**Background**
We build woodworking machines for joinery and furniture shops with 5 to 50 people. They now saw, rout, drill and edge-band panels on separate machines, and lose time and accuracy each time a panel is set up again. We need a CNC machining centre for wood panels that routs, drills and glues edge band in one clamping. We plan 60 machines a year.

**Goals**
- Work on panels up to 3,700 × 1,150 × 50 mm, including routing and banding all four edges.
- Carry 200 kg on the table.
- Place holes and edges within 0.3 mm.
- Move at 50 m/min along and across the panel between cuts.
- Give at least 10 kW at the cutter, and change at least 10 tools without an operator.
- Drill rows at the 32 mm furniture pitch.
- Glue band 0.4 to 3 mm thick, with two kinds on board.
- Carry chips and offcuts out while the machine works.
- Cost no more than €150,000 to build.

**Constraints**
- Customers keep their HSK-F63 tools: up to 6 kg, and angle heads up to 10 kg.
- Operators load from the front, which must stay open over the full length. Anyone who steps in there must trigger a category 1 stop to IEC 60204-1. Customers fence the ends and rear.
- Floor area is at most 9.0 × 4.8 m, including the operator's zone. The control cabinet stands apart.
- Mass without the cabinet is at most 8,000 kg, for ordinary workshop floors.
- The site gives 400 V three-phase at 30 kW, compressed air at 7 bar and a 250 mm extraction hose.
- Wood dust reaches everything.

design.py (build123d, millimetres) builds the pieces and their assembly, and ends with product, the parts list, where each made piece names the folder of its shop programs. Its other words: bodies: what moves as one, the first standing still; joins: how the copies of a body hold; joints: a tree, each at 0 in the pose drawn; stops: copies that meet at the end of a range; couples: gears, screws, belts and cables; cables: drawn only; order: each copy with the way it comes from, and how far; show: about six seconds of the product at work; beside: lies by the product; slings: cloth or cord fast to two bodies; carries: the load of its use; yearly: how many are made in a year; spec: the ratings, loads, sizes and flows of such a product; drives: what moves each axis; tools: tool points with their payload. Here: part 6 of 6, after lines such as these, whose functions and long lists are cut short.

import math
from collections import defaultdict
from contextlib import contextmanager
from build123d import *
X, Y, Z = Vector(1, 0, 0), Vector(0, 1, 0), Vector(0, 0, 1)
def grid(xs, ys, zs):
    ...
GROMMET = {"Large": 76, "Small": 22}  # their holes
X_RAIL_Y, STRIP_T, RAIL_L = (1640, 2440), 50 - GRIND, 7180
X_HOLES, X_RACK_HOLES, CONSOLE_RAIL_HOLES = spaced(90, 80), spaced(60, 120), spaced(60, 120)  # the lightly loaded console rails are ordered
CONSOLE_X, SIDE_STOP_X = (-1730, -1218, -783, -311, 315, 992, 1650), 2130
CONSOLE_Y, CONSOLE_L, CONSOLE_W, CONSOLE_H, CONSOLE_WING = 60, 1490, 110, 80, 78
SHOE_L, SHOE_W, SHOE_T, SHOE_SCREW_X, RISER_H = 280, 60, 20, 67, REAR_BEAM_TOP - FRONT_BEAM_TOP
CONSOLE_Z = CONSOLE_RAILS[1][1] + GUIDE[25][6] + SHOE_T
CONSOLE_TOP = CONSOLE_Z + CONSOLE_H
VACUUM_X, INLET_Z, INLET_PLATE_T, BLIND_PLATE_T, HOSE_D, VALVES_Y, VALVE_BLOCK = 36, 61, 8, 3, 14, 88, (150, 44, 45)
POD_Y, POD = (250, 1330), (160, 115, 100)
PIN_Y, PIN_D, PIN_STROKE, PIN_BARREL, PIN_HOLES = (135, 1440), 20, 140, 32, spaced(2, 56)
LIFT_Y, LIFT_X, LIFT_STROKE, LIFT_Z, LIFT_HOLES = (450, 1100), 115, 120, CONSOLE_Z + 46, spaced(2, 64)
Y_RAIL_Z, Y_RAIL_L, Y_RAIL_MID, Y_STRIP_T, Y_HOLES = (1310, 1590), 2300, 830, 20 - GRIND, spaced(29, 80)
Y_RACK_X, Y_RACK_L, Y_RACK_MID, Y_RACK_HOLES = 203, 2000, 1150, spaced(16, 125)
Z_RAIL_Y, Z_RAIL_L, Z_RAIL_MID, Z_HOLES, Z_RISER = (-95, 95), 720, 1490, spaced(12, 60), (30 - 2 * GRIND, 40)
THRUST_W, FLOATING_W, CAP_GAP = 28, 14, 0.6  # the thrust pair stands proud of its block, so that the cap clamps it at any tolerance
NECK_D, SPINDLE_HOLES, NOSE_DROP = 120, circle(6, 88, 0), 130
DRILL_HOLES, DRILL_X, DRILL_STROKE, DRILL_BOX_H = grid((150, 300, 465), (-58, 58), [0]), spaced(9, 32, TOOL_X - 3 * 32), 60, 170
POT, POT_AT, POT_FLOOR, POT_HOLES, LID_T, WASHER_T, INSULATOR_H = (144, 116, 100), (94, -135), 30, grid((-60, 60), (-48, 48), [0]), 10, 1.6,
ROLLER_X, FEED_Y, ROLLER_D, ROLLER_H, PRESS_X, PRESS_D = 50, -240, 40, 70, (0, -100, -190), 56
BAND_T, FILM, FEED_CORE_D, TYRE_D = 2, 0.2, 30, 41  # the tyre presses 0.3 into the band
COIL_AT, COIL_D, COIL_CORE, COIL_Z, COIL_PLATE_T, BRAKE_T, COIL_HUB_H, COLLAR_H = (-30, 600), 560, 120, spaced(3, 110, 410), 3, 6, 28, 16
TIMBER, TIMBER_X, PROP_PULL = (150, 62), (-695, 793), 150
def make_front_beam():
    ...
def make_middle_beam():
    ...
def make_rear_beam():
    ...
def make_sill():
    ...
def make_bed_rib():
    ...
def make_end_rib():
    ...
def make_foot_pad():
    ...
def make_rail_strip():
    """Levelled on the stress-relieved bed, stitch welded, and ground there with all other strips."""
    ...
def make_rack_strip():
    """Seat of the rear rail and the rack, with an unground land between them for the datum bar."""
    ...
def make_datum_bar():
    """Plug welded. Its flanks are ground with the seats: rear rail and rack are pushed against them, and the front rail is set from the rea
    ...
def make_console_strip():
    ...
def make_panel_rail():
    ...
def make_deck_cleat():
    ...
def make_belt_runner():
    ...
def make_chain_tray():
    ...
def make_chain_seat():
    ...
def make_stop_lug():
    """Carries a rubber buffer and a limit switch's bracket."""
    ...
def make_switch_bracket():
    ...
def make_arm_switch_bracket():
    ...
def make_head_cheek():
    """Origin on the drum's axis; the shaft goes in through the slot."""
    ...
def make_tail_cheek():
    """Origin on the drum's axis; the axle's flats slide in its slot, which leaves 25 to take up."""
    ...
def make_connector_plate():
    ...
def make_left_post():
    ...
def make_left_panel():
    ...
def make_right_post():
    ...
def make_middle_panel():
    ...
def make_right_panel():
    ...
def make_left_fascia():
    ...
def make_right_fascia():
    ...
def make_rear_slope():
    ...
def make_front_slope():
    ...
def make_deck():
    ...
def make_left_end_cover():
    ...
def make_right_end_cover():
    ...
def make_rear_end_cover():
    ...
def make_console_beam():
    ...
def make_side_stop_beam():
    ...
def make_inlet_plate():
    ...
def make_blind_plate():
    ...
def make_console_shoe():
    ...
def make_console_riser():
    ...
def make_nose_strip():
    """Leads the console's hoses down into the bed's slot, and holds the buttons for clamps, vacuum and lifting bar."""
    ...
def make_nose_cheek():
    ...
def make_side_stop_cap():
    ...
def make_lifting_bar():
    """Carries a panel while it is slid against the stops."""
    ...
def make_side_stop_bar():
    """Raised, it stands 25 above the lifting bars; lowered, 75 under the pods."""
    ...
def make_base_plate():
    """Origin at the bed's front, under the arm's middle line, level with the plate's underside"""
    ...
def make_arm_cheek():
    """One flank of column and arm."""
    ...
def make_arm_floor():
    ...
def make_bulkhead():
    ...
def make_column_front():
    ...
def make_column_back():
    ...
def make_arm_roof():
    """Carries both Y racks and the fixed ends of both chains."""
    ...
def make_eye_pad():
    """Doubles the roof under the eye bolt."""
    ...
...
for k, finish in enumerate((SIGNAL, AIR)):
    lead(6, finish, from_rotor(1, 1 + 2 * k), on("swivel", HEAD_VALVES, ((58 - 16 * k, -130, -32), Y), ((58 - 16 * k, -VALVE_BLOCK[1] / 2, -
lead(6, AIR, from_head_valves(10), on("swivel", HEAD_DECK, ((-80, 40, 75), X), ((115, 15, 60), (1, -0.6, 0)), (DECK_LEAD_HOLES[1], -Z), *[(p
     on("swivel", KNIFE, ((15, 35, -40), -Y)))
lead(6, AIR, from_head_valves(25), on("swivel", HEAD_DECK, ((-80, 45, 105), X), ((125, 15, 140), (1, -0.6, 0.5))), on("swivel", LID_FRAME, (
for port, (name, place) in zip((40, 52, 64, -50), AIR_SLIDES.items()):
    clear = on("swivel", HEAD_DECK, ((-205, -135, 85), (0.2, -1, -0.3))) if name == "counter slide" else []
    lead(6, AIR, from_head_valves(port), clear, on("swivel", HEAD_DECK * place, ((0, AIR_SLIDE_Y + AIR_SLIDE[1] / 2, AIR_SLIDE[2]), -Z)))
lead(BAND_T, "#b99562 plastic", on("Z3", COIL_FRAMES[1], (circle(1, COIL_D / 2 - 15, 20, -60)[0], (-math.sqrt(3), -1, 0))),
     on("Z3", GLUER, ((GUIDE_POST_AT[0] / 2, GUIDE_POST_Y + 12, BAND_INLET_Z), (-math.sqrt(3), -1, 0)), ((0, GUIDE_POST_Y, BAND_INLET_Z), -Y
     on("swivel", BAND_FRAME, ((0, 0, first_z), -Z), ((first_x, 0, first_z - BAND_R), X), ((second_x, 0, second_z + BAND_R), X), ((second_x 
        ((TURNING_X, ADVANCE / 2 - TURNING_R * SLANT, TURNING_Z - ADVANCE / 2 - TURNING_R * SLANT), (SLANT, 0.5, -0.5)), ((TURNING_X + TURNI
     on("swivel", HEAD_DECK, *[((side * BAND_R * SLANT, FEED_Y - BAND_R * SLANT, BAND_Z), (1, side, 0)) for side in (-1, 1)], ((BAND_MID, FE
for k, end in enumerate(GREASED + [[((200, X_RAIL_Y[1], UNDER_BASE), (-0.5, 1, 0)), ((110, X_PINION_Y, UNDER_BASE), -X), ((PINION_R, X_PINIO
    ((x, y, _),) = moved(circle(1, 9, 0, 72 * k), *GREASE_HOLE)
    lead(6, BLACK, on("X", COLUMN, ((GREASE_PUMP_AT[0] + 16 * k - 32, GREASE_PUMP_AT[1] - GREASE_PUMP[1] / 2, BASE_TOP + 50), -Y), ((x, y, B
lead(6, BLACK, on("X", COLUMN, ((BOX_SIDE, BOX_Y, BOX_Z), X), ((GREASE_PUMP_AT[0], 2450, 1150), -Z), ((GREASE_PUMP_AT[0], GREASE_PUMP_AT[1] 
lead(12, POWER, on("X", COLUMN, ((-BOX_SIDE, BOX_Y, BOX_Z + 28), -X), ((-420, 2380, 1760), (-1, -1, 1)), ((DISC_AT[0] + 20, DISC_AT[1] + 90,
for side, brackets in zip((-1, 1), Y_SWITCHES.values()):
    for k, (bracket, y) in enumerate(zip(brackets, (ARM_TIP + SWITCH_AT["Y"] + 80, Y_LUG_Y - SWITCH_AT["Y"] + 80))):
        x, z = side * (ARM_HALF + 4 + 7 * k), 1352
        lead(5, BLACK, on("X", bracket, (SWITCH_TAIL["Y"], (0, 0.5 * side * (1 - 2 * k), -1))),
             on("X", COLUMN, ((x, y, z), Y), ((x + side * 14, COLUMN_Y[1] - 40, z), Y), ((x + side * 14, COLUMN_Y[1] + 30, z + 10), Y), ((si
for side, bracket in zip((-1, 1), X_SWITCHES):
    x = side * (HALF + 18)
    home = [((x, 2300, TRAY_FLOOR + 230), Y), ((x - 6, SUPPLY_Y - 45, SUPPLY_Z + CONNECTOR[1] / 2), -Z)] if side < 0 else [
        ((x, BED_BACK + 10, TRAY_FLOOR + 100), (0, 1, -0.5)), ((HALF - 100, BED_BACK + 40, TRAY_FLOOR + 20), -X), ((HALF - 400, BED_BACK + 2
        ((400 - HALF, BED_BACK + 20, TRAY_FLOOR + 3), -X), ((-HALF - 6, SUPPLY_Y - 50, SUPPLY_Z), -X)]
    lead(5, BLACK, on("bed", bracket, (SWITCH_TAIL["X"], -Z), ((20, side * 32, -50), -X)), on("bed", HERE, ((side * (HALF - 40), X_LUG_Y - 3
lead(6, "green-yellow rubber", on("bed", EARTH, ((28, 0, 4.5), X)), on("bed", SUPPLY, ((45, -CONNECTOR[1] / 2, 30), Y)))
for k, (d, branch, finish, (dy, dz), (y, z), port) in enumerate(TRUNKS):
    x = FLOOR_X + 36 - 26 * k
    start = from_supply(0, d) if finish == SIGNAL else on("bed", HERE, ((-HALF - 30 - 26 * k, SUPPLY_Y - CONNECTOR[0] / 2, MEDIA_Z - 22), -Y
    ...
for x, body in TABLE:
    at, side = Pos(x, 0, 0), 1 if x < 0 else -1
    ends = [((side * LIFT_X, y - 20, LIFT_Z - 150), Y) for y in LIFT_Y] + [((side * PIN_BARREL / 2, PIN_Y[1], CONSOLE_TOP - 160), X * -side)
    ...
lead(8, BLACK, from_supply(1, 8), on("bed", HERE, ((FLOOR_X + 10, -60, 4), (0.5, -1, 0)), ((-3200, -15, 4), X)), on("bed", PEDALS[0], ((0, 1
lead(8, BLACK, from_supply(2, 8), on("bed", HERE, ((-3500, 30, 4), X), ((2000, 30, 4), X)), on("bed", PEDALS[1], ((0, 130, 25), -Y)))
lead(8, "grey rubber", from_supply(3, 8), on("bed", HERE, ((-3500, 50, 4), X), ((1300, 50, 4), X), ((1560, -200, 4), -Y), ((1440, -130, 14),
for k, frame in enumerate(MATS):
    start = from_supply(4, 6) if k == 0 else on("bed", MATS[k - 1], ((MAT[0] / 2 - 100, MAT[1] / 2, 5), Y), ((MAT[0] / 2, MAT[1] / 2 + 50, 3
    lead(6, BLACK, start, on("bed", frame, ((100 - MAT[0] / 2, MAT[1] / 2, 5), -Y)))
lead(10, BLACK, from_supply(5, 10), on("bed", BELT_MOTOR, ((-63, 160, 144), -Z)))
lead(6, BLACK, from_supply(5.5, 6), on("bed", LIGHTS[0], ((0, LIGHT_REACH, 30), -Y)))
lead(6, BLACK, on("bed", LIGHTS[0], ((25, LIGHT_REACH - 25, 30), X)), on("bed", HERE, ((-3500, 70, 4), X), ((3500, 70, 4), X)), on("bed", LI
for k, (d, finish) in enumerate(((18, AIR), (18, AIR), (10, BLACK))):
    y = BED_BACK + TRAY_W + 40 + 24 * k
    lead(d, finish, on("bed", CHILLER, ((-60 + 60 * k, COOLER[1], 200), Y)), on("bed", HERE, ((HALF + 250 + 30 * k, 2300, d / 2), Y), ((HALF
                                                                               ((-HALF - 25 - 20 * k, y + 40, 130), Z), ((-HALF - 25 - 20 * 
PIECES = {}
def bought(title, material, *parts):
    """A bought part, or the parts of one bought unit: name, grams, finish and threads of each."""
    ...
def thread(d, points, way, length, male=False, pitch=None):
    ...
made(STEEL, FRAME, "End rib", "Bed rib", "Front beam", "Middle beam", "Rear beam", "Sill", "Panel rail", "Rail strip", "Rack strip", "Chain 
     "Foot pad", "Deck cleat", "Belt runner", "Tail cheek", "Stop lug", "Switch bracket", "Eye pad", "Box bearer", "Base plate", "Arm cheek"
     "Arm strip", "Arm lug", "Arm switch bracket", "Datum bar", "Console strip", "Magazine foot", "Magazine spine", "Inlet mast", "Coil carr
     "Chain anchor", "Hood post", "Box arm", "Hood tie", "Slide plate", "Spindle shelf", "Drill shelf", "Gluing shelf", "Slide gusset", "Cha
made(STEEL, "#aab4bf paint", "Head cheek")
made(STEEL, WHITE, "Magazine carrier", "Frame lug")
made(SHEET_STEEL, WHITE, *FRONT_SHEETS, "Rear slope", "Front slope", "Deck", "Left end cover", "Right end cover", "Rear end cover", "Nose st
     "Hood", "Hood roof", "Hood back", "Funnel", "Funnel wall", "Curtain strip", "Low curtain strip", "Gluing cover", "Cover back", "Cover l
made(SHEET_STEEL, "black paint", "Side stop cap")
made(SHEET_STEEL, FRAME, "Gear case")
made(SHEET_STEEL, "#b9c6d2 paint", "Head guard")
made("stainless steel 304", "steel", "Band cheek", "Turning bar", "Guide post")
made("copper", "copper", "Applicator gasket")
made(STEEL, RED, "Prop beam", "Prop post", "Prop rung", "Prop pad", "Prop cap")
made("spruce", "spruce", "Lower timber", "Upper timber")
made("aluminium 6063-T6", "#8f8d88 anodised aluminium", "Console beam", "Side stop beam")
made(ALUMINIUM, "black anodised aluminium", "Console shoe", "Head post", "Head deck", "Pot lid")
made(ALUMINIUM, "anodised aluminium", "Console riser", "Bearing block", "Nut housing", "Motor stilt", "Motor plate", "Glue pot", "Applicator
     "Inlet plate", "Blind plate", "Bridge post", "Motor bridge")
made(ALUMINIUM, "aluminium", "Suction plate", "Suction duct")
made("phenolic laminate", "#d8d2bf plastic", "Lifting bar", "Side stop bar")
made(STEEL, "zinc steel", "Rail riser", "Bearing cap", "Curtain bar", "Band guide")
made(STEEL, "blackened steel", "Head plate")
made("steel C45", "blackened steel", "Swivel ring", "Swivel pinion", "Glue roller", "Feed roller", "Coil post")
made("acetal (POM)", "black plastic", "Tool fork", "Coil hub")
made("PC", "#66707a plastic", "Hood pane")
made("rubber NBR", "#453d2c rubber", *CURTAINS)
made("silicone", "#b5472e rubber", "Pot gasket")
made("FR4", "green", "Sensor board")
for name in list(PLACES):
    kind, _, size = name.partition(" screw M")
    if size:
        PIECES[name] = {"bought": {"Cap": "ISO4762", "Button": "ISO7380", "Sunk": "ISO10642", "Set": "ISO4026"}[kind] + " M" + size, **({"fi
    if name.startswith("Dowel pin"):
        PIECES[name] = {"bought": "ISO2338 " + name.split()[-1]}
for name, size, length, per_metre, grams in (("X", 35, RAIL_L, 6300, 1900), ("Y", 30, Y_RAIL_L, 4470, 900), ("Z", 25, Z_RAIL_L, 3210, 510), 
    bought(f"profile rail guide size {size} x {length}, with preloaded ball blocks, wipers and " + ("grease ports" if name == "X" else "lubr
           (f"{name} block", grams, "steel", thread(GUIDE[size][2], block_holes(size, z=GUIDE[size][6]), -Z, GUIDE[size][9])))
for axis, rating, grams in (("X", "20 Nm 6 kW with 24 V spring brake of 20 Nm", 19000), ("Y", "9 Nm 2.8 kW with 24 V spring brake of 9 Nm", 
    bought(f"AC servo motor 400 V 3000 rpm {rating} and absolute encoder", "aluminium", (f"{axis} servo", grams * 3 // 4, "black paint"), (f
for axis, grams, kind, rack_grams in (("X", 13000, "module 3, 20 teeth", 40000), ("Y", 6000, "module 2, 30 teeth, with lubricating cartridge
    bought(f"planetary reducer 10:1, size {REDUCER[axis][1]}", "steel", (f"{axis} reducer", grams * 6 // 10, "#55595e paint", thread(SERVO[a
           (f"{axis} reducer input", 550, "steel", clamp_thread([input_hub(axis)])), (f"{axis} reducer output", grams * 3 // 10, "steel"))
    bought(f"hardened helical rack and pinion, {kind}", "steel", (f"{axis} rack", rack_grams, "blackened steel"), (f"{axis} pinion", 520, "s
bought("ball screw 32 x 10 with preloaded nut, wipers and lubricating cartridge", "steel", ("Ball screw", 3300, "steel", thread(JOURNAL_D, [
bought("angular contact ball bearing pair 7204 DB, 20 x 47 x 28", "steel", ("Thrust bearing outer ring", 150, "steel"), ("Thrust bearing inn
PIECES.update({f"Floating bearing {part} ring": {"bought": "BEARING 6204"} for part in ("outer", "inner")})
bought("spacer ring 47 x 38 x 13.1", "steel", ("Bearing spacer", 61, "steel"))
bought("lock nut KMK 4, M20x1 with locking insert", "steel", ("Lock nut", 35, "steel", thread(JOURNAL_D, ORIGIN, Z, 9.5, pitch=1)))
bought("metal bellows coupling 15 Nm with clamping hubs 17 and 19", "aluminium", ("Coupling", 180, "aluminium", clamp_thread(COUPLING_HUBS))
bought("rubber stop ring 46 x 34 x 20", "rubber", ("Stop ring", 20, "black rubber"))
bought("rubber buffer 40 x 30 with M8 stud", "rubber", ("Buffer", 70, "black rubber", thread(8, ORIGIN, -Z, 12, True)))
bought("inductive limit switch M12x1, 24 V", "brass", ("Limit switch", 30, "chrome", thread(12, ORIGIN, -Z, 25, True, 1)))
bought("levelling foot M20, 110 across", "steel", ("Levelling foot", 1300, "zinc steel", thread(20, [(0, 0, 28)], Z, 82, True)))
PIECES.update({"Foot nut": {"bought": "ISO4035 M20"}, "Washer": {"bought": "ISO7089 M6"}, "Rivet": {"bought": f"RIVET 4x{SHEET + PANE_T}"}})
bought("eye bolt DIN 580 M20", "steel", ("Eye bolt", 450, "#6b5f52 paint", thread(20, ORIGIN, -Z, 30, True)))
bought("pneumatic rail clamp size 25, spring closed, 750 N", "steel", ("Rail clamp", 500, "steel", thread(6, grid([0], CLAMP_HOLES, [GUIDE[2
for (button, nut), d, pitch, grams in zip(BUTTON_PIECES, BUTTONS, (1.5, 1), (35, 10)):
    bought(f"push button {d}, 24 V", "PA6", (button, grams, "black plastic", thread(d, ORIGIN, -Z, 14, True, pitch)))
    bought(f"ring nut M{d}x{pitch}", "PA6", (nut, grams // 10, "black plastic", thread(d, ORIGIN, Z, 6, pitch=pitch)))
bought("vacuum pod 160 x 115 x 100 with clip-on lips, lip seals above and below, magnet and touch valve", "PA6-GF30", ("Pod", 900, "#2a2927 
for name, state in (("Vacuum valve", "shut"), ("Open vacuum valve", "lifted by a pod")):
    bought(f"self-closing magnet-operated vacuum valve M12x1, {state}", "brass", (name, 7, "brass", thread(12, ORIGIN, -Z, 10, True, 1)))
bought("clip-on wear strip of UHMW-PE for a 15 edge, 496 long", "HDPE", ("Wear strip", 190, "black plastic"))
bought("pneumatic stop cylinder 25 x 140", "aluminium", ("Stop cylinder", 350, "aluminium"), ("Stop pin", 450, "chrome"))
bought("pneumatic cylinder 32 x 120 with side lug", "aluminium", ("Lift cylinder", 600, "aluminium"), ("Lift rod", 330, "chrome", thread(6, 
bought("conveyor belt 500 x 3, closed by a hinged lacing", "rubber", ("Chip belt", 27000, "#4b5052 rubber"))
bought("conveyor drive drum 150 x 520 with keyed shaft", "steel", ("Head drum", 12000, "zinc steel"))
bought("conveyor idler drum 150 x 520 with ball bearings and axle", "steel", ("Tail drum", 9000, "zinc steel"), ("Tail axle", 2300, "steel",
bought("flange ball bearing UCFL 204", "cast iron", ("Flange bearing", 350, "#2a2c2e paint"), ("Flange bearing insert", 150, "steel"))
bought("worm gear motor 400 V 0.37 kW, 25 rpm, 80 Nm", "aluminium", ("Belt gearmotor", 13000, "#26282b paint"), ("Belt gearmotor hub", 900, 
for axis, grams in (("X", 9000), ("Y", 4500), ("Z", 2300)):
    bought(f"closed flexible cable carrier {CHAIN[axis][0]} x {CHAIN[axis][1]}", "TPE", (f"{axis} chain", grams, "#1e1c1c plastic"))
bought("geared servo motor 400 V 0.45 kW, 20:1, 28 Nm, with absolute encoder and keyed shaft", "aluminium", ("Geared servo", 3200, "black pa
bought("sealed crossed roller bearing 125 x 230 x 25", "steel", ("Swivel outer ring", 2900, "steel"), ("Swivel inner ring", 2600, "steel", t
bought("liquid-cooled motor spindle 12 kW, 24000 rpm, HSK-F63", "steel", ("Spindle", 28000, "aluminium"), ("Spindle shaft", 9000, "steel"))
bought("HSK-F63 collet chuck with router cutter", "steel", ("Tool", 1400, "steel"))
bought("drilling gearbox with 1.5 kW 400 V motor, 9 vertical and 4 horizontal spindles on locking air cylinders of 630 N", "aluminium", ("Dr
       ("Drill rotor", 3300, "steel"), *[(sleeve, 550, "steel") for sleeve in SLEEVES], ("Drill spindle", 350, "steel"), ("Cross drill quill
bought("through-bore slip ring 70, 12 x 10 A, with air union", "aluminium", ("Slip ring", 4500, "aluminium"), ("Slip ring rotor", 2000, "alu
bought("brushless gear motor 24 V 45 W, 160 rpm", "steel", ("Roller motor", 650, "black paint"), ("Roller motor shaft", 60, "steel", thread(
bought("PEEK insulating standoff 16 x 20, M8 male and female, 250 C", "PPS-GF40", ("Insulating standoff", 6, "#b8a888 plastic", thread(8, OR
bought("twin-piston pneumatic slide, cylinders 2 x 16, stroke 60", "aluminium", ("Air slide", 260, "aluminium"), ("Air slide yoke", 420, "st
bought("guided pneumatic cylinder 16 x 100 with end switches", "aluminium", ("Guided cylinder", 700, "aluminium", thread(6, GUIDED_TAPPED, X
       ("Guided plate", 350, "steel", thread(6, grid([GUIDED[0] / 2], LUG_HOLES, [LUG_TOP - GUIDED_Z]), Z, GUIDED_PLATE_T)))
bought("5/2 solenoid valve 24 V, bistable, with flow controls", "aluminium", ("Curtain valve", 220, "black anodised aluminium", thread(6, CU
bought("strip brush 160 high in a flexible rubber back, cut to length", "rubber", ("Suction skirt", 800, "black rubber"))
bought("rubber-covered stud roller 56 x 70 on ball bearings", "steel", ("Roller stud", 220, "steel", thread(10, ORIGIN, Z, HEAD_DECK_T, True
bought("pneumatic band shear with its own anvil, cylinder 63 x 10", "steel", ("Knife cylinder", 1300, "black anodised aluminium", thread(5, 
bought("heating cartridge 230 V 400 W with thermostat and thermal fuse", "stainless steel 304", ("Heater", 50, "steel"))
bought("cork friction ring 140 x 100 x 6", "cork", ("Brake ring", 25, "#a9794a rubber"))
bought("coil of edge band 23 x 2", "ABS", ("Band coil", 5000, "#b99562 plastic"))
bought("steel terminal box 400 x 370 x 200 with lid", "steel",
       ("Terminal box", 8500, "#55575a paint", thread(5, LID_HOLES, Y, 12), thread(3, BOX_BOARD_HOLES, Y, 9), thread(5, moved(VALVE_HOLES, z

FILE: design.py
bought("valve terminal, 12 valves 24 V, with regulator", "aluminium", ("Valve terminal", 4200, "#4a4a38 paint"))
bought("junction box 200 x 100 x 200 with terminals and glands", "aluminium", ("Junction box", 2800, "#3a3e43 paint"))
bought("manifold block with separate galleries for air, coolant flow and return", "aluminium", ("Fluid manifold", 750, "aluminium"))
bought("grease pump 24 V, 1 l, with a progressive distributor of five outlets", "aluminium", ("Grease pump", 3500, "black paint"))
bought("modular heavy-duty connector, 400 V 80 A with earth, 24 V 10 A and signals", "aluminium", ("Supply connector", 1200, "grey paint"))
bought("media inlet with lockable air valve R 1/2, filter and pressure switch, vacuum spigot DN 25 and two coolant couplings", "aluminium", ("Media inlet", 1300, "grey paint"))
bought("valve block, 6 solenoid valves 24 V for air and vacuum, with regulator, check valve and vacuum switch", "aluminium", ("Valve block", 650, "black anodised aluminium", thread(6, grid((-SHOE_SCREW_X, SHOE_SCREW_X), [0], [0]), -Z, 14)))
bought("hose fitting M12x1 with sealing ring, for hose 14", "brass", ("Hose fitting", 30, "chrome", thread(12, ORIGIN, -Z, INLET_PLATE_T, True, 1)))
bought("granulate container 0.55 l to 6 bar and 220 C, M24x1.5 with FKM seal, insulating neck, dosing gate and air inlet", "aluminium", ("Granulate container", 500, "aluminium", thread(24, ORIGIN, -Z, LID_T, True, 1.5)))
bought("heat-insulating spacer 16 x 6.6 x 10 of glass mica, 400 C", "glass", ("Insulator", 4, "#c9c4b4 plastic"))
bought("PTFE-lined plain bearing bush 16 x 18 x 20, 280 C", "steel", ("Roller bush", 8, "steel"))
bought("polyurethane roller sleeve 41 x 30 x 70, 60 Shore A", "rubber", ("Feed tyre", 50, "#8a5a22 rubber"))
bought("shaft collar DIN 705 A25", "steel", ("Shaft collar", 90, "zinc steel", thread(8, [(20, 0, COLLAR_H / 2)], -X, 7.5)))
for size, grams in (("Large", 10), ("Small", 2)):
    bought(f"rubber grommet for a hole of {GROMMET[size]}", "rubber", (f"{size} grommet", grams, "black rubber"))
bought("ring lug M6 for the protective earth wire", "copper", ("Earth lug", 7, "tin"))
bought("safety contact mat 2420 x 760 with ramp, 24 V", "rubber", ("Safety mat", 30000, "#2e2c2d rubber"), ("Mat ramp", 2500, "aluminium"))
bought("safety light curtain 24 V, resolution 30, range 10 m, sender or receiver with upright field 2100 and low field 1350, on a floor stand", "aluminium", ("Light post", 12000, "#d9b31e paint"))
bought("foot switch 24 V with guard", "aluminium", ("Pedal hood", 1500, "#a81e22 paint"), ("Pedal treadle", 400, "black plastic"))
bought("hand pendant 24 V with override and emergency stop", "ABS", ("Pendant", 600, "#e0ddd2 plastic"), ("Stop button", 40, "red plastic"))
bought("recirculating spindle cooler 400 V 1.5 kW", "steel", ("Cooler", 62000, "#3f6fa8 paint"), ("Cooler front", 4000, "#2a2d31 paint"), ("Cooler pump", 6000, "black paint"))
PIECES["Band coil"]["prop"] = True

EDGE, END, TURNS, TRAILING = 4000, 1200, 360 / math.pi, ("press slide 2", "press slide 3")

SHOW = [{"move": {"prop": PROP_PULL}, "seconds": 0.5},
        {"move": {"X": -1460, "Y1": -865, "Z3": 200, "spindle": 720, "rear stop 2": PIN_STROKE, "rear stop 6": PIN_STROKE, "lifting bar 6": LIFT_STROKE, "tool disc": 90}, "seconds": 1.2},
        {"move": {"Z1": -395, "curtain": 90, "spindle": 1440, "rear stop 2": 0, "rear stop 6": 0, "lifting bar 6": 0, "C": 90}, "seconds": 0.6},
        {"move": {"X": EDGE - 1460, "spindle": 4320, "C": 180, "chip belt": -720}, "seconds": 1.6},
        {"move": {"Z1": 0, "Y1": 100, "X": -500}, "seconds": 0.9},
        {"move": {"Z2": -320, "quill 3": DRILL_STROKE, "quill 7": DRILL_STROKE, f"drill {DRIVEN}": 1080}, "seconds": 0.6},
        {"move": {"Z2": 0, "quill 3": 0, "quill 7": 0, "curtain": 0, "X": -2700, "Y2": -650, **dict.fromkeys(TRAILING, -30)}, "seconds": 0.9},
        {"move": {"Z3": -71, **dict.fromkeys(TRAILING, 0)}, "seconds": 0.3},
        {"move": {"X": EDGE - 2700, "glue roller": -EDGE * TURNS / ROLLER_D, "feed roller": -EDGE * TURNS / TYRE_D, "press roller 1": EDGE * TURNS / PRESS_D, "coil 2": -EDGE * TURNS / COIL_D}, "seconds": 1.8},
        {"move": {"swivel": 90}, "seconds": 0.3},
        {"move": {"Y2": END - 650, "glue roller": -(EDGE + END) * TURNS / ROLLER_D, "feed roller": -(EDGE + END) * TURNS / TYRE_D, "knife": KNIFE_STROKE}, "seconds": 0.8},
        {"move": {"X": 0, "Y1": 0, "Y2": 0, "Z3": 200, "swivel": 0, "knife": 0}, "seconds": 1}]


def placed(name, part):
    return [place * part for place in PLACES[name]]


if __name__ == "__main__":
    assembly = Compound(children=[
        *placed("End rib", make_end_rib()),  # End rib
        *placed("Bed rib", make_bed_rib()),  # Bed rib
        *placed("Front beam", make_front_beam()),  # Front beam
        *placed("Middle beam", make_middle_beam()),  # Middle beam
        *placed("Rear beam", make_rear_beam()),  # Rear beam
        *placed("Sill", make_sill()),  # Sill
        *placed("Panel rail", make_panel_rail()),  # Panel rail
        *placed("Rail strip", make_rail_strip()),  # Rail strip
        *placed("Rack strip", make_rack_strip()),  # Rack strip
        *placed("Datum bar", make_datum_bar()),  # Datum bar
        *placed("Console strip", make_console_strip()),  # Console strip
        *placed("Chain tray", make_chain_tray()),  # Chain tray
        *placed("Chain seat", make_chain_seat()),  # Chain seat
        *placed("Connector plate", make_connector_plate()),  # Connector plate
        *placed("Foot pad", make_foot_pad()),  # Foot pad
        *placed("Deck cleat", make_deck_cleat()),  # Deck cleat
        *placed("Belt runner", make_belt_runner()),  # Belt runner
        *placed("Head cheek", make_head_cheek()),  # Head cheek
        *placed("Tail cheek", make_tail_cheek()),  # Tail cheek
        *placed("Stop lug", make_stop_lug()),  # Stop lug
        *placed("Switch bracket", make_switch_bracket()),  # Switch bracket
        *placed("Foot nut", make_foot_nut()),  # Foot nut
        *placed("Levelling foot", make_levelling_foot()),  # Levelling foot
        *placed("X rail", make_rail(35, RAIL_L, X_HOLES)),  # X rail
        *placed("X rack", make_rack("X", RAIL_L, X_RACK_HOLES)),  # X rack
        *placed("Console rail", make_rail(25, RAIL_L, CONSOLE_RAIL_HOLES)),  # Console rail
        *placed("Limit switch", make_limit_switch()),  # Limit switch
        *placed("Buffer", make_buffer()),  # Buffer
        *placed("Tail axle", make_tail_axle()),  # Tail axle
        *placed("Tail drum", make_tail_drum()),  # Tail drum
        *placed("Wear strip", make_wear_strip()),  # Wear strip
        *placed("Rear slope", make_rear_slope()),  # Rear slope
        *placed("Front slope", make_front_slope()),  # Front slope
        *placed("Deck", make_deck()),  # Deck
        *placed("Left post", make_left_post()),  # Left post
        *placed("Left panel", make_left_panel()),  # Left panel
        *placed("Right post", make_right_post()),  # Right post
        *placed("Middle panel", make_middle_panel()),  # Middle panel
        *placed("Right panel", make_right_panel()),  # Right panel
        *placed("Left fascia", make_left_fascia()),  # Left fascia
        *placed("Small grommet", make_grommet("Small")),  # Small grommet
        *placed("Right fascia", make_right_fascia()),  # Right fascia
        *placed("Console block", make_guide_block(25)),  # Console block
        *placed("Rail clamp", make_rail_clamp()),  # Rail clamp
        *placed("Console shoe", make_console_shoe()),  # Console shoe
        *placed("Console riser", make_console_riser()),  # Console riser
        *placed("Side stop beam", make_side_stop_beam()),  # Side stop beam
        *placed("Valve block", make_valve_block()),  # Valve block
        *placed("Lift cylinder", make_lift_cylinder()),  # Lift cylinder
        *placed("Lift rod", make_lift_rod()),  # Lift rod
        *placed("Side stop bar", make_side_stop_bar()),  # Side stop bar
        *placed("Side stop cap", make_side_stop_cap()),  # Side stop cap
        *placed("Console beam", make_console_beam()),  # Console beam
        *placed("Lifting bar", make_lifting_bar()),  # Lifting bar
        *placed("Stop cylinder", make_stop_cylinder()),  # Stop cylinder
        *placed("Stop pin", make_stop_pin()),  # Stop pin
        *placed("Inlet plate", make_inlet_plate()),  # Inlet plate
        *placed("Blind plate", make_blind_plate()),  # Blind plate
        *placed("Hose fitting", make_hose_fitting()),  # Hose fitting
        *placed("Nose strip", make_nose_strip()),  # Nose strip
        *placed("Nose cheek", make_nose_cheek()),  # Nose cheek
        *placed("Push button", make_push_button(22)),  # Push button
        *placed("Button nut", make_button_nut(22)),  # Button nut
        *placed("Small push button", make_push_button(12)),  # Small push button
        *placed("Small button nut", make_button_nut(12)),  # Small button nut
        *placed("Vacuum valve", make_vacuum_valve(lifted=False)),  # Vacuum valve
        *placed("Open vacuum valve", make_vacuum_valve(lifted=True)),  # Open vacuum valve
        *placed("Pod", make_pod()),  # Pod
        *placed("X block", make_guide_block(35)),  # X block
        *placed("Left end cover", make_left_end_cover()),  # Left end cover
        *placed("Large grommet", make_grommet("Large")),  # Large grommet
        *placed("Rear end cover", make_rear_end_cover()),  # Rear end cover
        *placed("Right end cover", make_right_end_cover()),  # Right end cover
        *placed("Supply connector", make_supply_connector()),  # Supply connector
        *placed("Media inlet", make_media_inlet()),  # Media inlet
        *placed("Earth lug", make_earth_lug()),  # Earth lug
        *placed("Head drum", make_head_drum()),  # Head drum
        *placed("Flange bearing", make_flange_bearing()),  # Flange bearing
        *placed("Flange bearing insert", make_flange_bearing_insert()),  # Flange bearing insert
        *placed("Belt gearmotor", make_belt_gearmotor()),  # Belt gearmotor
        *placed("Belt gearmotor hub", make_belt_gearmotor_hub()),  # Belt gearmotor hub
        *placed("Chip belt", make_chip_belt()),  # Chip belt
        *placed("Base plate", make_base_plate()),  # Base plate
        *placed("Arm cheek", make_arm_cheek()),  # Arm cheek
        *placed("Arm floor", make_arm_floor()),  # Arm floor
        *placed("Bulkhead", make_bulkhead()),  # Bulkhead
        *placed("Column front", make_column_front()),  # Column front
        *placed("Column back", make_column_back()),  # Column back
        *placed("Arm roof", make_arm_roof()),  # Arm roof
        *placed("Eye pad", make_eye_pad()),  # Eye pad
        *placed("Arm end", make_arm_end()),  # Arm end
        *placed("Arm strip", make_arm_strip()),  # Arm strip
        *placed("Arm lug", make_arm_lug()),  # Arm lug
        *placed("Arm switch bracket", make_arm_switch_bracket()),  # Arm switch bracket
        *placed("Magazine carrier", make_magazine_carrier()),  # Magazine carrier
        *placed("Carrier gusset", make_carrier_gusset()),  # Carrier gusset
        *placed("Chain hanger", make_chain_hanger()),  # Chain hanger
        *placed("X reducer", make_reducer("X")),  # X reducer
        *placed("X reducer input", make_reducer_input("X")),  # X reducer input
        *placed("X reducer output", make_reducer_output("X")),  # X reducer output
        *placed("X pinion", make_rack_pinion("X")),  # X pinion
        *placed("X servo", make_servo("X")),  # X servo
        *placed("X servo rotor", make_servo_rotor("X")),  # X servo rotor
        *placed("Eye bolt", make_eye_bolt()),  # Eye bolt
        *placed("Junction box", make_junction_box()),  # Junction box
        *placed("Fluid manifold", make_fluid_manifold()),  # Fluid manifold
        *placed("Grease pump", make_grease_pump()),  # Grease pump
        *placed("Y rail", make_rail(30, Y_RAIL_L, Y_HOLES)),  # Y rail
        *placed("Y block", make_guide_block(30)),  # Y block
        *placed("Y rack", make_rack("Y", Y_RACK_L, Y_RACK_HOLES)),  # Y rack
        *placed("Router saddle", make_router_saddle()),  # Router saddle
        *placed("Striker", make_striker()),  # Striker
        *placed("Drive bracket", make_drive_bracket()),  # Drive bracket
        *placed("Router tower", make_router_tower()),  # Router tower
        *placed("Chain anchor", make_chain_anchor()),  # Chain anchor
        *placed("Hood post", make_hood_post()),  # Hood post
        *placed("Box arm", make_box_arm()),  # Box arm
        *placed("Box bearer", make_box_bearer()),  # Box bearer
        *placed("Hood tie", make_hood_tie()),  # Hood tie
        *placed("Y reducer", make_reducer("Y")),  # Y reducer
        *placed("Y reducer input", make_reducer_input("Y")),  # Y reducer input
        *placed("Y reducer output", make_reducer_output("Y")),  # Y reducer output
        *placed("Y pinion", make_rack_pinion("Y")),  # Y pinion
        *placed("Y servo", make_servo("Y")),  # Y servo
        *placed("Y servo rotor", make_servo_rotor("Y")),  # Y servo rotor
        *placed("Gluing saddle", make_gluing_saddle()),  # Gluing saddle
        *placed("Gluing tower", make_gluing_tower()),  # Gluing tower
        *placed("Nose cover", make_nose_cover()),  # Nose cover
        *placed("Rail riser", make_rail_riser()),  # Rail riser
        *placed("Z rail", make_rail(25, Z_RAIL_L, Z_HOLES)),  # Z rail
        *placed("Z block", make_guide_block(25)),  # Z block
        *placed("Ball screw", make_ball_screw()),  # Ball screw
        *placed("Ball nut", make_ball_nut()),  # Ball nut
        *placed("Nut housing", make_nut_housing()),  # Nut housing
        *placed("Stop ring", make_stop_ring()),  # Stop ring
        *placed("Bearing block", make_bearing_block()),  # Bearing block
        *placed("Floating bearing outer ring", make_outer_ring(FLOATING_W)),  # Floating bearing outer ring
        *placed("Floating bearing inner ring", make_inner_ring(FLOATING_W)),  # Floating bearing inner ring
        *placed("Bearing spacer", make_bearing_spacer()),  # Bearing spacer
        *placed("Bearing cap", make_bearing_cap()),  # Bearing cap
        *placed("Thrust bearing outer ring", make_outer_ring(THRUST_W)),  # Thrust bearing outer ring
        *placed("Thrust bearing inner ring", make_inner_ring(THRUST_W)),  # Thrust bearing inner ring
        *placed("Lock nut", make_lock_nut()),  # Lock nut
        *placed("Coupling", make_coupling()),  # Coupling
        *placed("Dowel pin 10x20", make_dowel(10, 20)),  # Dowel pin 10x20
        *placed("Motor stilt", make_motor_stilt()),  # Motor stilt
        *placed("Motor plate", make_motor_plate()),  # Motor plate
        *placed("Z servo", make_servo("Z")),  # Z servo
        *placed("Z servo rotor", make_servo_rotor("Z")),  # Z servo rotor
        *placed("Slide plate", make_slide_plate()),  # Slide plate
        *placed("Spindle shelf", make_spindle_shelf()),  # Spindle shelf
        *placed("Slide gusset", make_slide_gusset()),  # Slide gusset
        *placed("Chain mast", make_chain_mast()),  # Chain mast
        *placed("Swivel outer ring", make_swivel_outer_ring()),  # Swivel outer ring
        *placed("Swivel inner ring", make_swivel_inner_ring()),  # Swivel inner ring
        *placed("Geared servo", make_geared_servo()),  # Geared servo
        *placed("Geared output", make_geared_output()),  # Geared output
        *placed("Swivel pinion", make_swivel_pinion()),  # Swivel pinion
        *placed("Swivel ring", make_swivel_ring()),  # Swivel ring
        *placed("Spindle", make_spindle()),  # Spindle
        *placed("Spindle shaft", make_spindle_shaft()),  # Spindle shaft
        *placed("Tool", make_tool()),  # Tool
        *placed("Drill shelf", make_drill_shelf()),  # Drill shelf
        *placed("Drill block", make_drill_block()),  # Drill block
        *placed("Drill rotor", make_drill_rotor()),  # Drill rotor
        *placed("Left-hand drill sleeve", make_drill_sleeve()),  # Left-hand drill sleeve
        *placed("Drill spindle", make_drill_spindle()),  # Drill spindle
        *placed("Right-hand drill sleeve", make_drill_sleeve()),  # Right-hand drill sleeve
        *placed("Cross drill quill", make_cross_drill_quill()),  # Cross drill quill
        *placed("Gluing shelf", make_gluing_shelf()),  # Gluing shelf
        *placed("Inlet mast", make_inlet_mast()),  # Inlet mast
        *placed("Gear case", make_gear_case()),  # Gear case
        *placed("Case post", make_case_post()),  # Case post
        *placed("Slip ring", make_slip_ring()),  # Slip ring
        *placed("Slip ring rotor", make_slip_ring_rotor()),  # Slip ring rotor
        *placed("Roller stud", make_roller_stud()),  # Roller stud
        *placed("Press roller", make_press_roller()),  # Press roller
        *placed("Head plate", make_head_plate()),  # Head plate
        *placed("Head post", make_head_post()),  # Head post
        *placed("Band cheek", make_band_cheek()),  # Band cheek
        *placed("Turning bar", make_turning_bar()),  # Turning bar
        *placed("Glue pot", make_glue_pot()),  # Glue pot
        *placed("Roller bush", make_roller_bush()),  # Roller bush
        *placed("Dowel pin 4x16", make_dowel(4, 16)),  # Dowel pin 4x16
        *placed("Heater", make_heater()),  # Heater
        *placed("Insulator", make_insulator()),  # Insulator
        *placed("Head deck", make_head_deck()),  # Head deck
        *placed("Glue roller", make_glue_roller()),  # Glue roller
        *placed("Applicator gasket", make_applicator_gasket()),  # Applicator gasket
        *placed("Applicator", make_applicator()),  # Applicator
        *placed("Knife cylinder", make_knife_cylinder()),  # Knife cylinder
        *placed("Knife", make_knife()),  # Knife
        *placed("Band guide", make_band_guide()),  # Band guide
        *placed("Washer", make_washer()),  # Washer
        *placed("Pot gasket", make_pot_gasket()),  # Pot gasket
        *placed("Pot lid", make_pot_lid()),  # Pot lid
        *placed("Granulate container", make_granulate_container()),  # Granulate container
        *placed("Insulating standoff", make_insulating_standoff()),  # Insulating standoff
        *placed("Bridge post", make_bridge_post()),  # Bridge post
        *placed("Motor bridge", make_motor_bridge()),  # Motor bridge
        *placed("Roller motor", make_roller_motor()),  # Roller motor
        *placed("Roller motor shaft", make_roller_motor_shaft()),  # Roller motor shaft
        *placed("Feed roller", make_feed_roller()),  # Feed roller
        *placed("Feed tyre", make_feed_tyre()),  # Feed tyre
        *placed("Air slide", make_air_slide()),  # Air slide
        *placed("Air slide yoke", make_air_slide_yoke()),  # Air slide yoke
        *placed("Head guard", make_head_guard()),  # Head guard
        *placed("Gluing cover", make_gluing_cover()),  # Gluing cover
        *placed("Cover back", make_cover_back()),  # Cover back
        *placed("Cover lid", make_cover_lid()),  # Cover lid
        *placed("Disc hub", make_disc_hub()),  # Disc hub
        *placed("Disc spacer", make_disc_spacer()),  # Disc spacer
        *placed("Tool disc", make_tool_disc()),  # Tool disc
        *placed("Tool fork", make_tool_fork()),  # Tool fork
        *placed("Magazine foot", make_magazine_foot()),  # Magazine foot
        *placed("Magazine spine", make_magazine_spine()),  # Magazine spine
        *placed("Coil carrier", make_coil_carrier()),  # Coil carrier
        *placed("Guide post", make_guide_post()),  # Guide post
        *placed("Brake ring", make_brake_ring()),  # Brake ring
        *placed("Coil post", make_coil_post()),  # Coil post
        *placed("Coil plate", make_coil_plate()),  # Coil plate
        *placed("Coil hub", make_coil_hub()),  # Coil hub
        *placed("Shaft collar", make_shaft_collar()),  # Shaft collar
        *placed("Band coil", make_band_coil()),  # Band coil
        *placed("Terminal box", make_terminal_box()),  # Terminal box
        *placed("Sensor board", make_sensor_board()),  # Sensor board
        *placed("Terminal box lid", make_terminal_box_lid()),  # Terminal box lid
        *placed("Valve terminal", make_valve_terminal()),  # Valve terminal
        *placed("X chain", make_cable_chain("X")),  # X chain
        *placed("Y chain", make_cable_chain("Y")),  # Y chain
        *placed("Z chain", make_cable_chain("Z")),  # Z chain
        *placed("Guided cylinder", make_guided_cylinder()),  # Guided cylinder
        *placed("Guided plate", make_guided_plate()),  # Guided plate
        *placed("Hood", make_hood()),  # Hood
        *placed("Hood roof", make_hood_roof()),  # Hood roof
        *placed("Funnel", make_funnel()),  # Funnel
        *placed("Funnel wall", make_funnel_wall()),  # Funnel wall
        *placed("Outlet flange", make_outlet_flange()),  # Outlet flange
        *placed("Hood pane", make_hood_pane()),  # Hood pane
        *placed("Rivet", make_rivet()),  # Rivet
        *placed("Curtain valve", make_curtain_valve()),  # Curtain valve
        *placed("Suction plate", make_suction_plate()),  # Suction plate
        *placed("Suction duct", make_suction_duct()),  # Suction duct

        *placed("Suction skirt", make_suction_skirt()),  # Suction skirt
        *placed("Hood back", make_hood_back()),  # Hood back
        *placed("Curtain strip", make_curtain_strip()),  # Curtain strip
        *placed("Low curtain strip", make_low_curtain_strip()),  # Low curtain strip
        *placed("Frame lug", make_frame_lug()),  # Frame lug
        *placed("Curtain", make_curtain()),  # Curtain
        *placed("Curtain bar", make_curtain_bar()),  # Curtain bar
        *placed("Side curtain", make_side_curtain()),  # Side curtain
        *placed("Rear curtain", make_rear_curtain()),  # Rear curtain
        *placed("Inner curtain", make_inner_curtain()),  # Inner curtain
        *placed("Lower timber", make_lower_timber()),  # Lower timber
        *placed("Upper timber", make_upper_timber()),  # Upper timber
        *placed("Prop beam", make_prop_beam()),  # Prop beam
        *placed("Prop post", make_prop_post()),  # Prop post
        *placed("Prop rung", make_prop_rung()),  # Prop rung
        *placed("Prop pad", make_prop_pad()),  # Prop pad
        *placed("Prop cap", make_prop_cap()),  # Prop cap
        *placed("Safety mat", make_safety_mat()),  # Safety mat
        *placed("Mat ramp", make_mat_ramp()),  # Mat ramp
        *placed("Light post", make_light_post()),  # Light post
        *placed("Pedal hood", make_pedal_hood()),  # Pedal hood
        *placed("Pedal treadle", make_pedal_treadle()),  # Pedal treadle
        *placed("Pendant", make_pendant()),  # Pendant
        *placed("Stop button", make_stop_button()),  # Stop button
        *placed("Cooler", make_cooler()),  # Cooler
        *placed("Cooler front", make_cooler_front()),  # Cooler front
        *placed("Cooler pump", make_cooler_pump()),  # Cooler pump
        *placed("Button screw M6x10", make_button_screw(6, 10)),  # Button screw M6x10
        *placed("Button screw M6x12", make_button_screw(6, 12)),  # Button screw M6x12
        *placed("Button screw M6x16", make_button_screw(6, 16)),  # Button screw M6x16
        *placed("Cap screw M3x8", make_cap_screw(3, 8)),  # Cap screw M3x8
        *placed("Cap screw M4x12", make_cap_screw(4, 12)),  # Cap screw M4x12
        *placed("Cap screw M5x12", make_cap_screw(5, 12)),  # Cap screw M5x12
        *placed("Cap screw M5x16", make_cap_screw(5, 16)),  # Cap screw M5x16
        *placed("Cap screw M5x20", make_cap_screw(5, 20)),  # Cap screw M5x20
        *placed("Cap screw M5x25", make_cap_screw(5, 25)),  # Cap screw M5x25
        *placed("Cap screw M6x10", make_cap_screw(6, 10)),  # Cap screw M6x10
        *placed("Cap screw M6x12", make_cap_screw(6, 12)),  # Cap screw M6x12
        *placed("Cap screw M6x16", make_cap_screw(6, 16)),  # Cap screw M6x16
        *placed("Cap screw M6x20", make_cap_screw(6, 20)),  # Cap screw M6x20
        *placed("Cap screw M6x25", make_cap_screw(6, 25)),  # Cap screw M6x25
        *placed("Cap screw M6x30", make_cap_screw(6, 30)),  # Cap screw M6x30
        *placed("Cap screw M6x40", make_cap_screw(6, 40)),  # Cap screw M6x40
        *placed("Cap screw M6x45", make_cap_screw(6, 45)),  # Cap screw M6x45
        *placed("Cap screw M6x60", make_cap_screw(6, 60)),  # Cap screw M6x60
        *placed("Cap screw M6x70", make_cap_screw(6, 70)),  # Cap screw M6x70
        *placed("Cap screw M6x90", make_cap_screw(6, 90)),  # Cap screw M6x90
        *placed("Cap screw M6x100", make_cap_screw(6, 100)),  # Cap screw M6x100
        *placed("Cap screw M8x20", make_cap_screw(8, 20)),  # Cap screw M8x20
        *placed("Cap screw M8x25", make_cap_screw(8, 25)),  # Cap screw M8x25
        *placed("Cap screw M8x30", make_cap_screw(8, 30)),  # Cap screw M8x30
        *placed("Cap screw M8x35", make_cap_screw(8, 35)),  # Cap screw M8x35
        *placed("Cap screw M8x40", make_cap_screw(8, 40)),  # Cap screw M8x40
        *placed("Cap screw M8x65", make_cap_screw(8, 65)),  # Cap screw M8x65
        *placed("Cap screw M8x120", make_cap_screw(8, 120)),  # Cap screw M8x120
        *placed("Cap screw M10x25", make_cap_screw(10, 25)),  # Cap screw M10x25
        *placed("Cap screw M10x30", make_cap_screw(10, 30)),  # Cap screw M10x30
        *placed("Cap screw M10x35", make_cap_screw(10, 35)),  # Cap screw M10x35
        *placed("Cap screw M10x70", make_cap_screw(10, 70)),  # Cap screw M10x70
        *placed("Cap screw M10x130", make_cap_screw(10, 130)),  # Cap screw M10x130
        *placed("Set screw M5x8", make_set_screw(5, 8)),  # Set screw M5x8
        *placed("Set screw M6x8", make_set_screw(6, 8)),  # Set screw M6x8
        *placed("Set screw M8x8", make_set_screw(8, 8)),  # Set screw M8x8
        *placed("Sunk screw M6x30", make_sunk_screw(6, 30)),  # Sunk screw M6x30
        *placed("Sunk screw M6x45", make_sunk_screw(6, 45)),  # Sunk screw M6x45
        *placed("Sunk screw M10x25", make_sunk_screw(10, 25)),  # Sunk screw M10x25
    ])

product = {
    "name": "CNC machining centre for wood panels, with edge gluing unit",
    "yearly": 60,
    "pieces": PIECES,
    "bodies": dict(BODIES),
    "joins": JOINS,
    "joints": JOINTS,
    "stops": STOPS,
    "couples": COUPLES,
    "drives": DRIVES,
    "slings": SLINGS,
    "cables": CABLES,
    "order": BENCHES[0],
    "show": SHOW,
    "beside": BESIDE,
    "tools": [{"on": "Spindle shaft-1", "at": point(ROUTER, (0, 0, -NOSE_DROP)), "payload_kg": 10},
              {"on": "Head deck-1", "at": point(HEAD_DECK, (0, 0, -45)), "payload_kg": 2}],
    "carries": [{"on": [f"Pod-{k + 1}" for k in range(2 * len(CONSOLE_X))], "newtons": 2000}],
    "spec": {"grams": 7_000_000, "volts": 400, "watts": 30000, "hot": dict.fromkeys(("Heater-1", "Heater-2", "Heater-3"), 200),
             # from a pod to its console's hose fitting; the 0.8 bar are a vacuum
             "flows": [{"of": "air", "bar": 0.8, "bore": 6, "in": [CONSOLE_X[0] + VACUUM_X, POD_Y[0], CONSOLE_TOP + POD[2] - 20], "out": [CONSOLE_X[0] + VACUUM_X, CONSOLE_Y - INLET_PLATE_T, CONSOLE_Z + INLET_Z]}]},
}
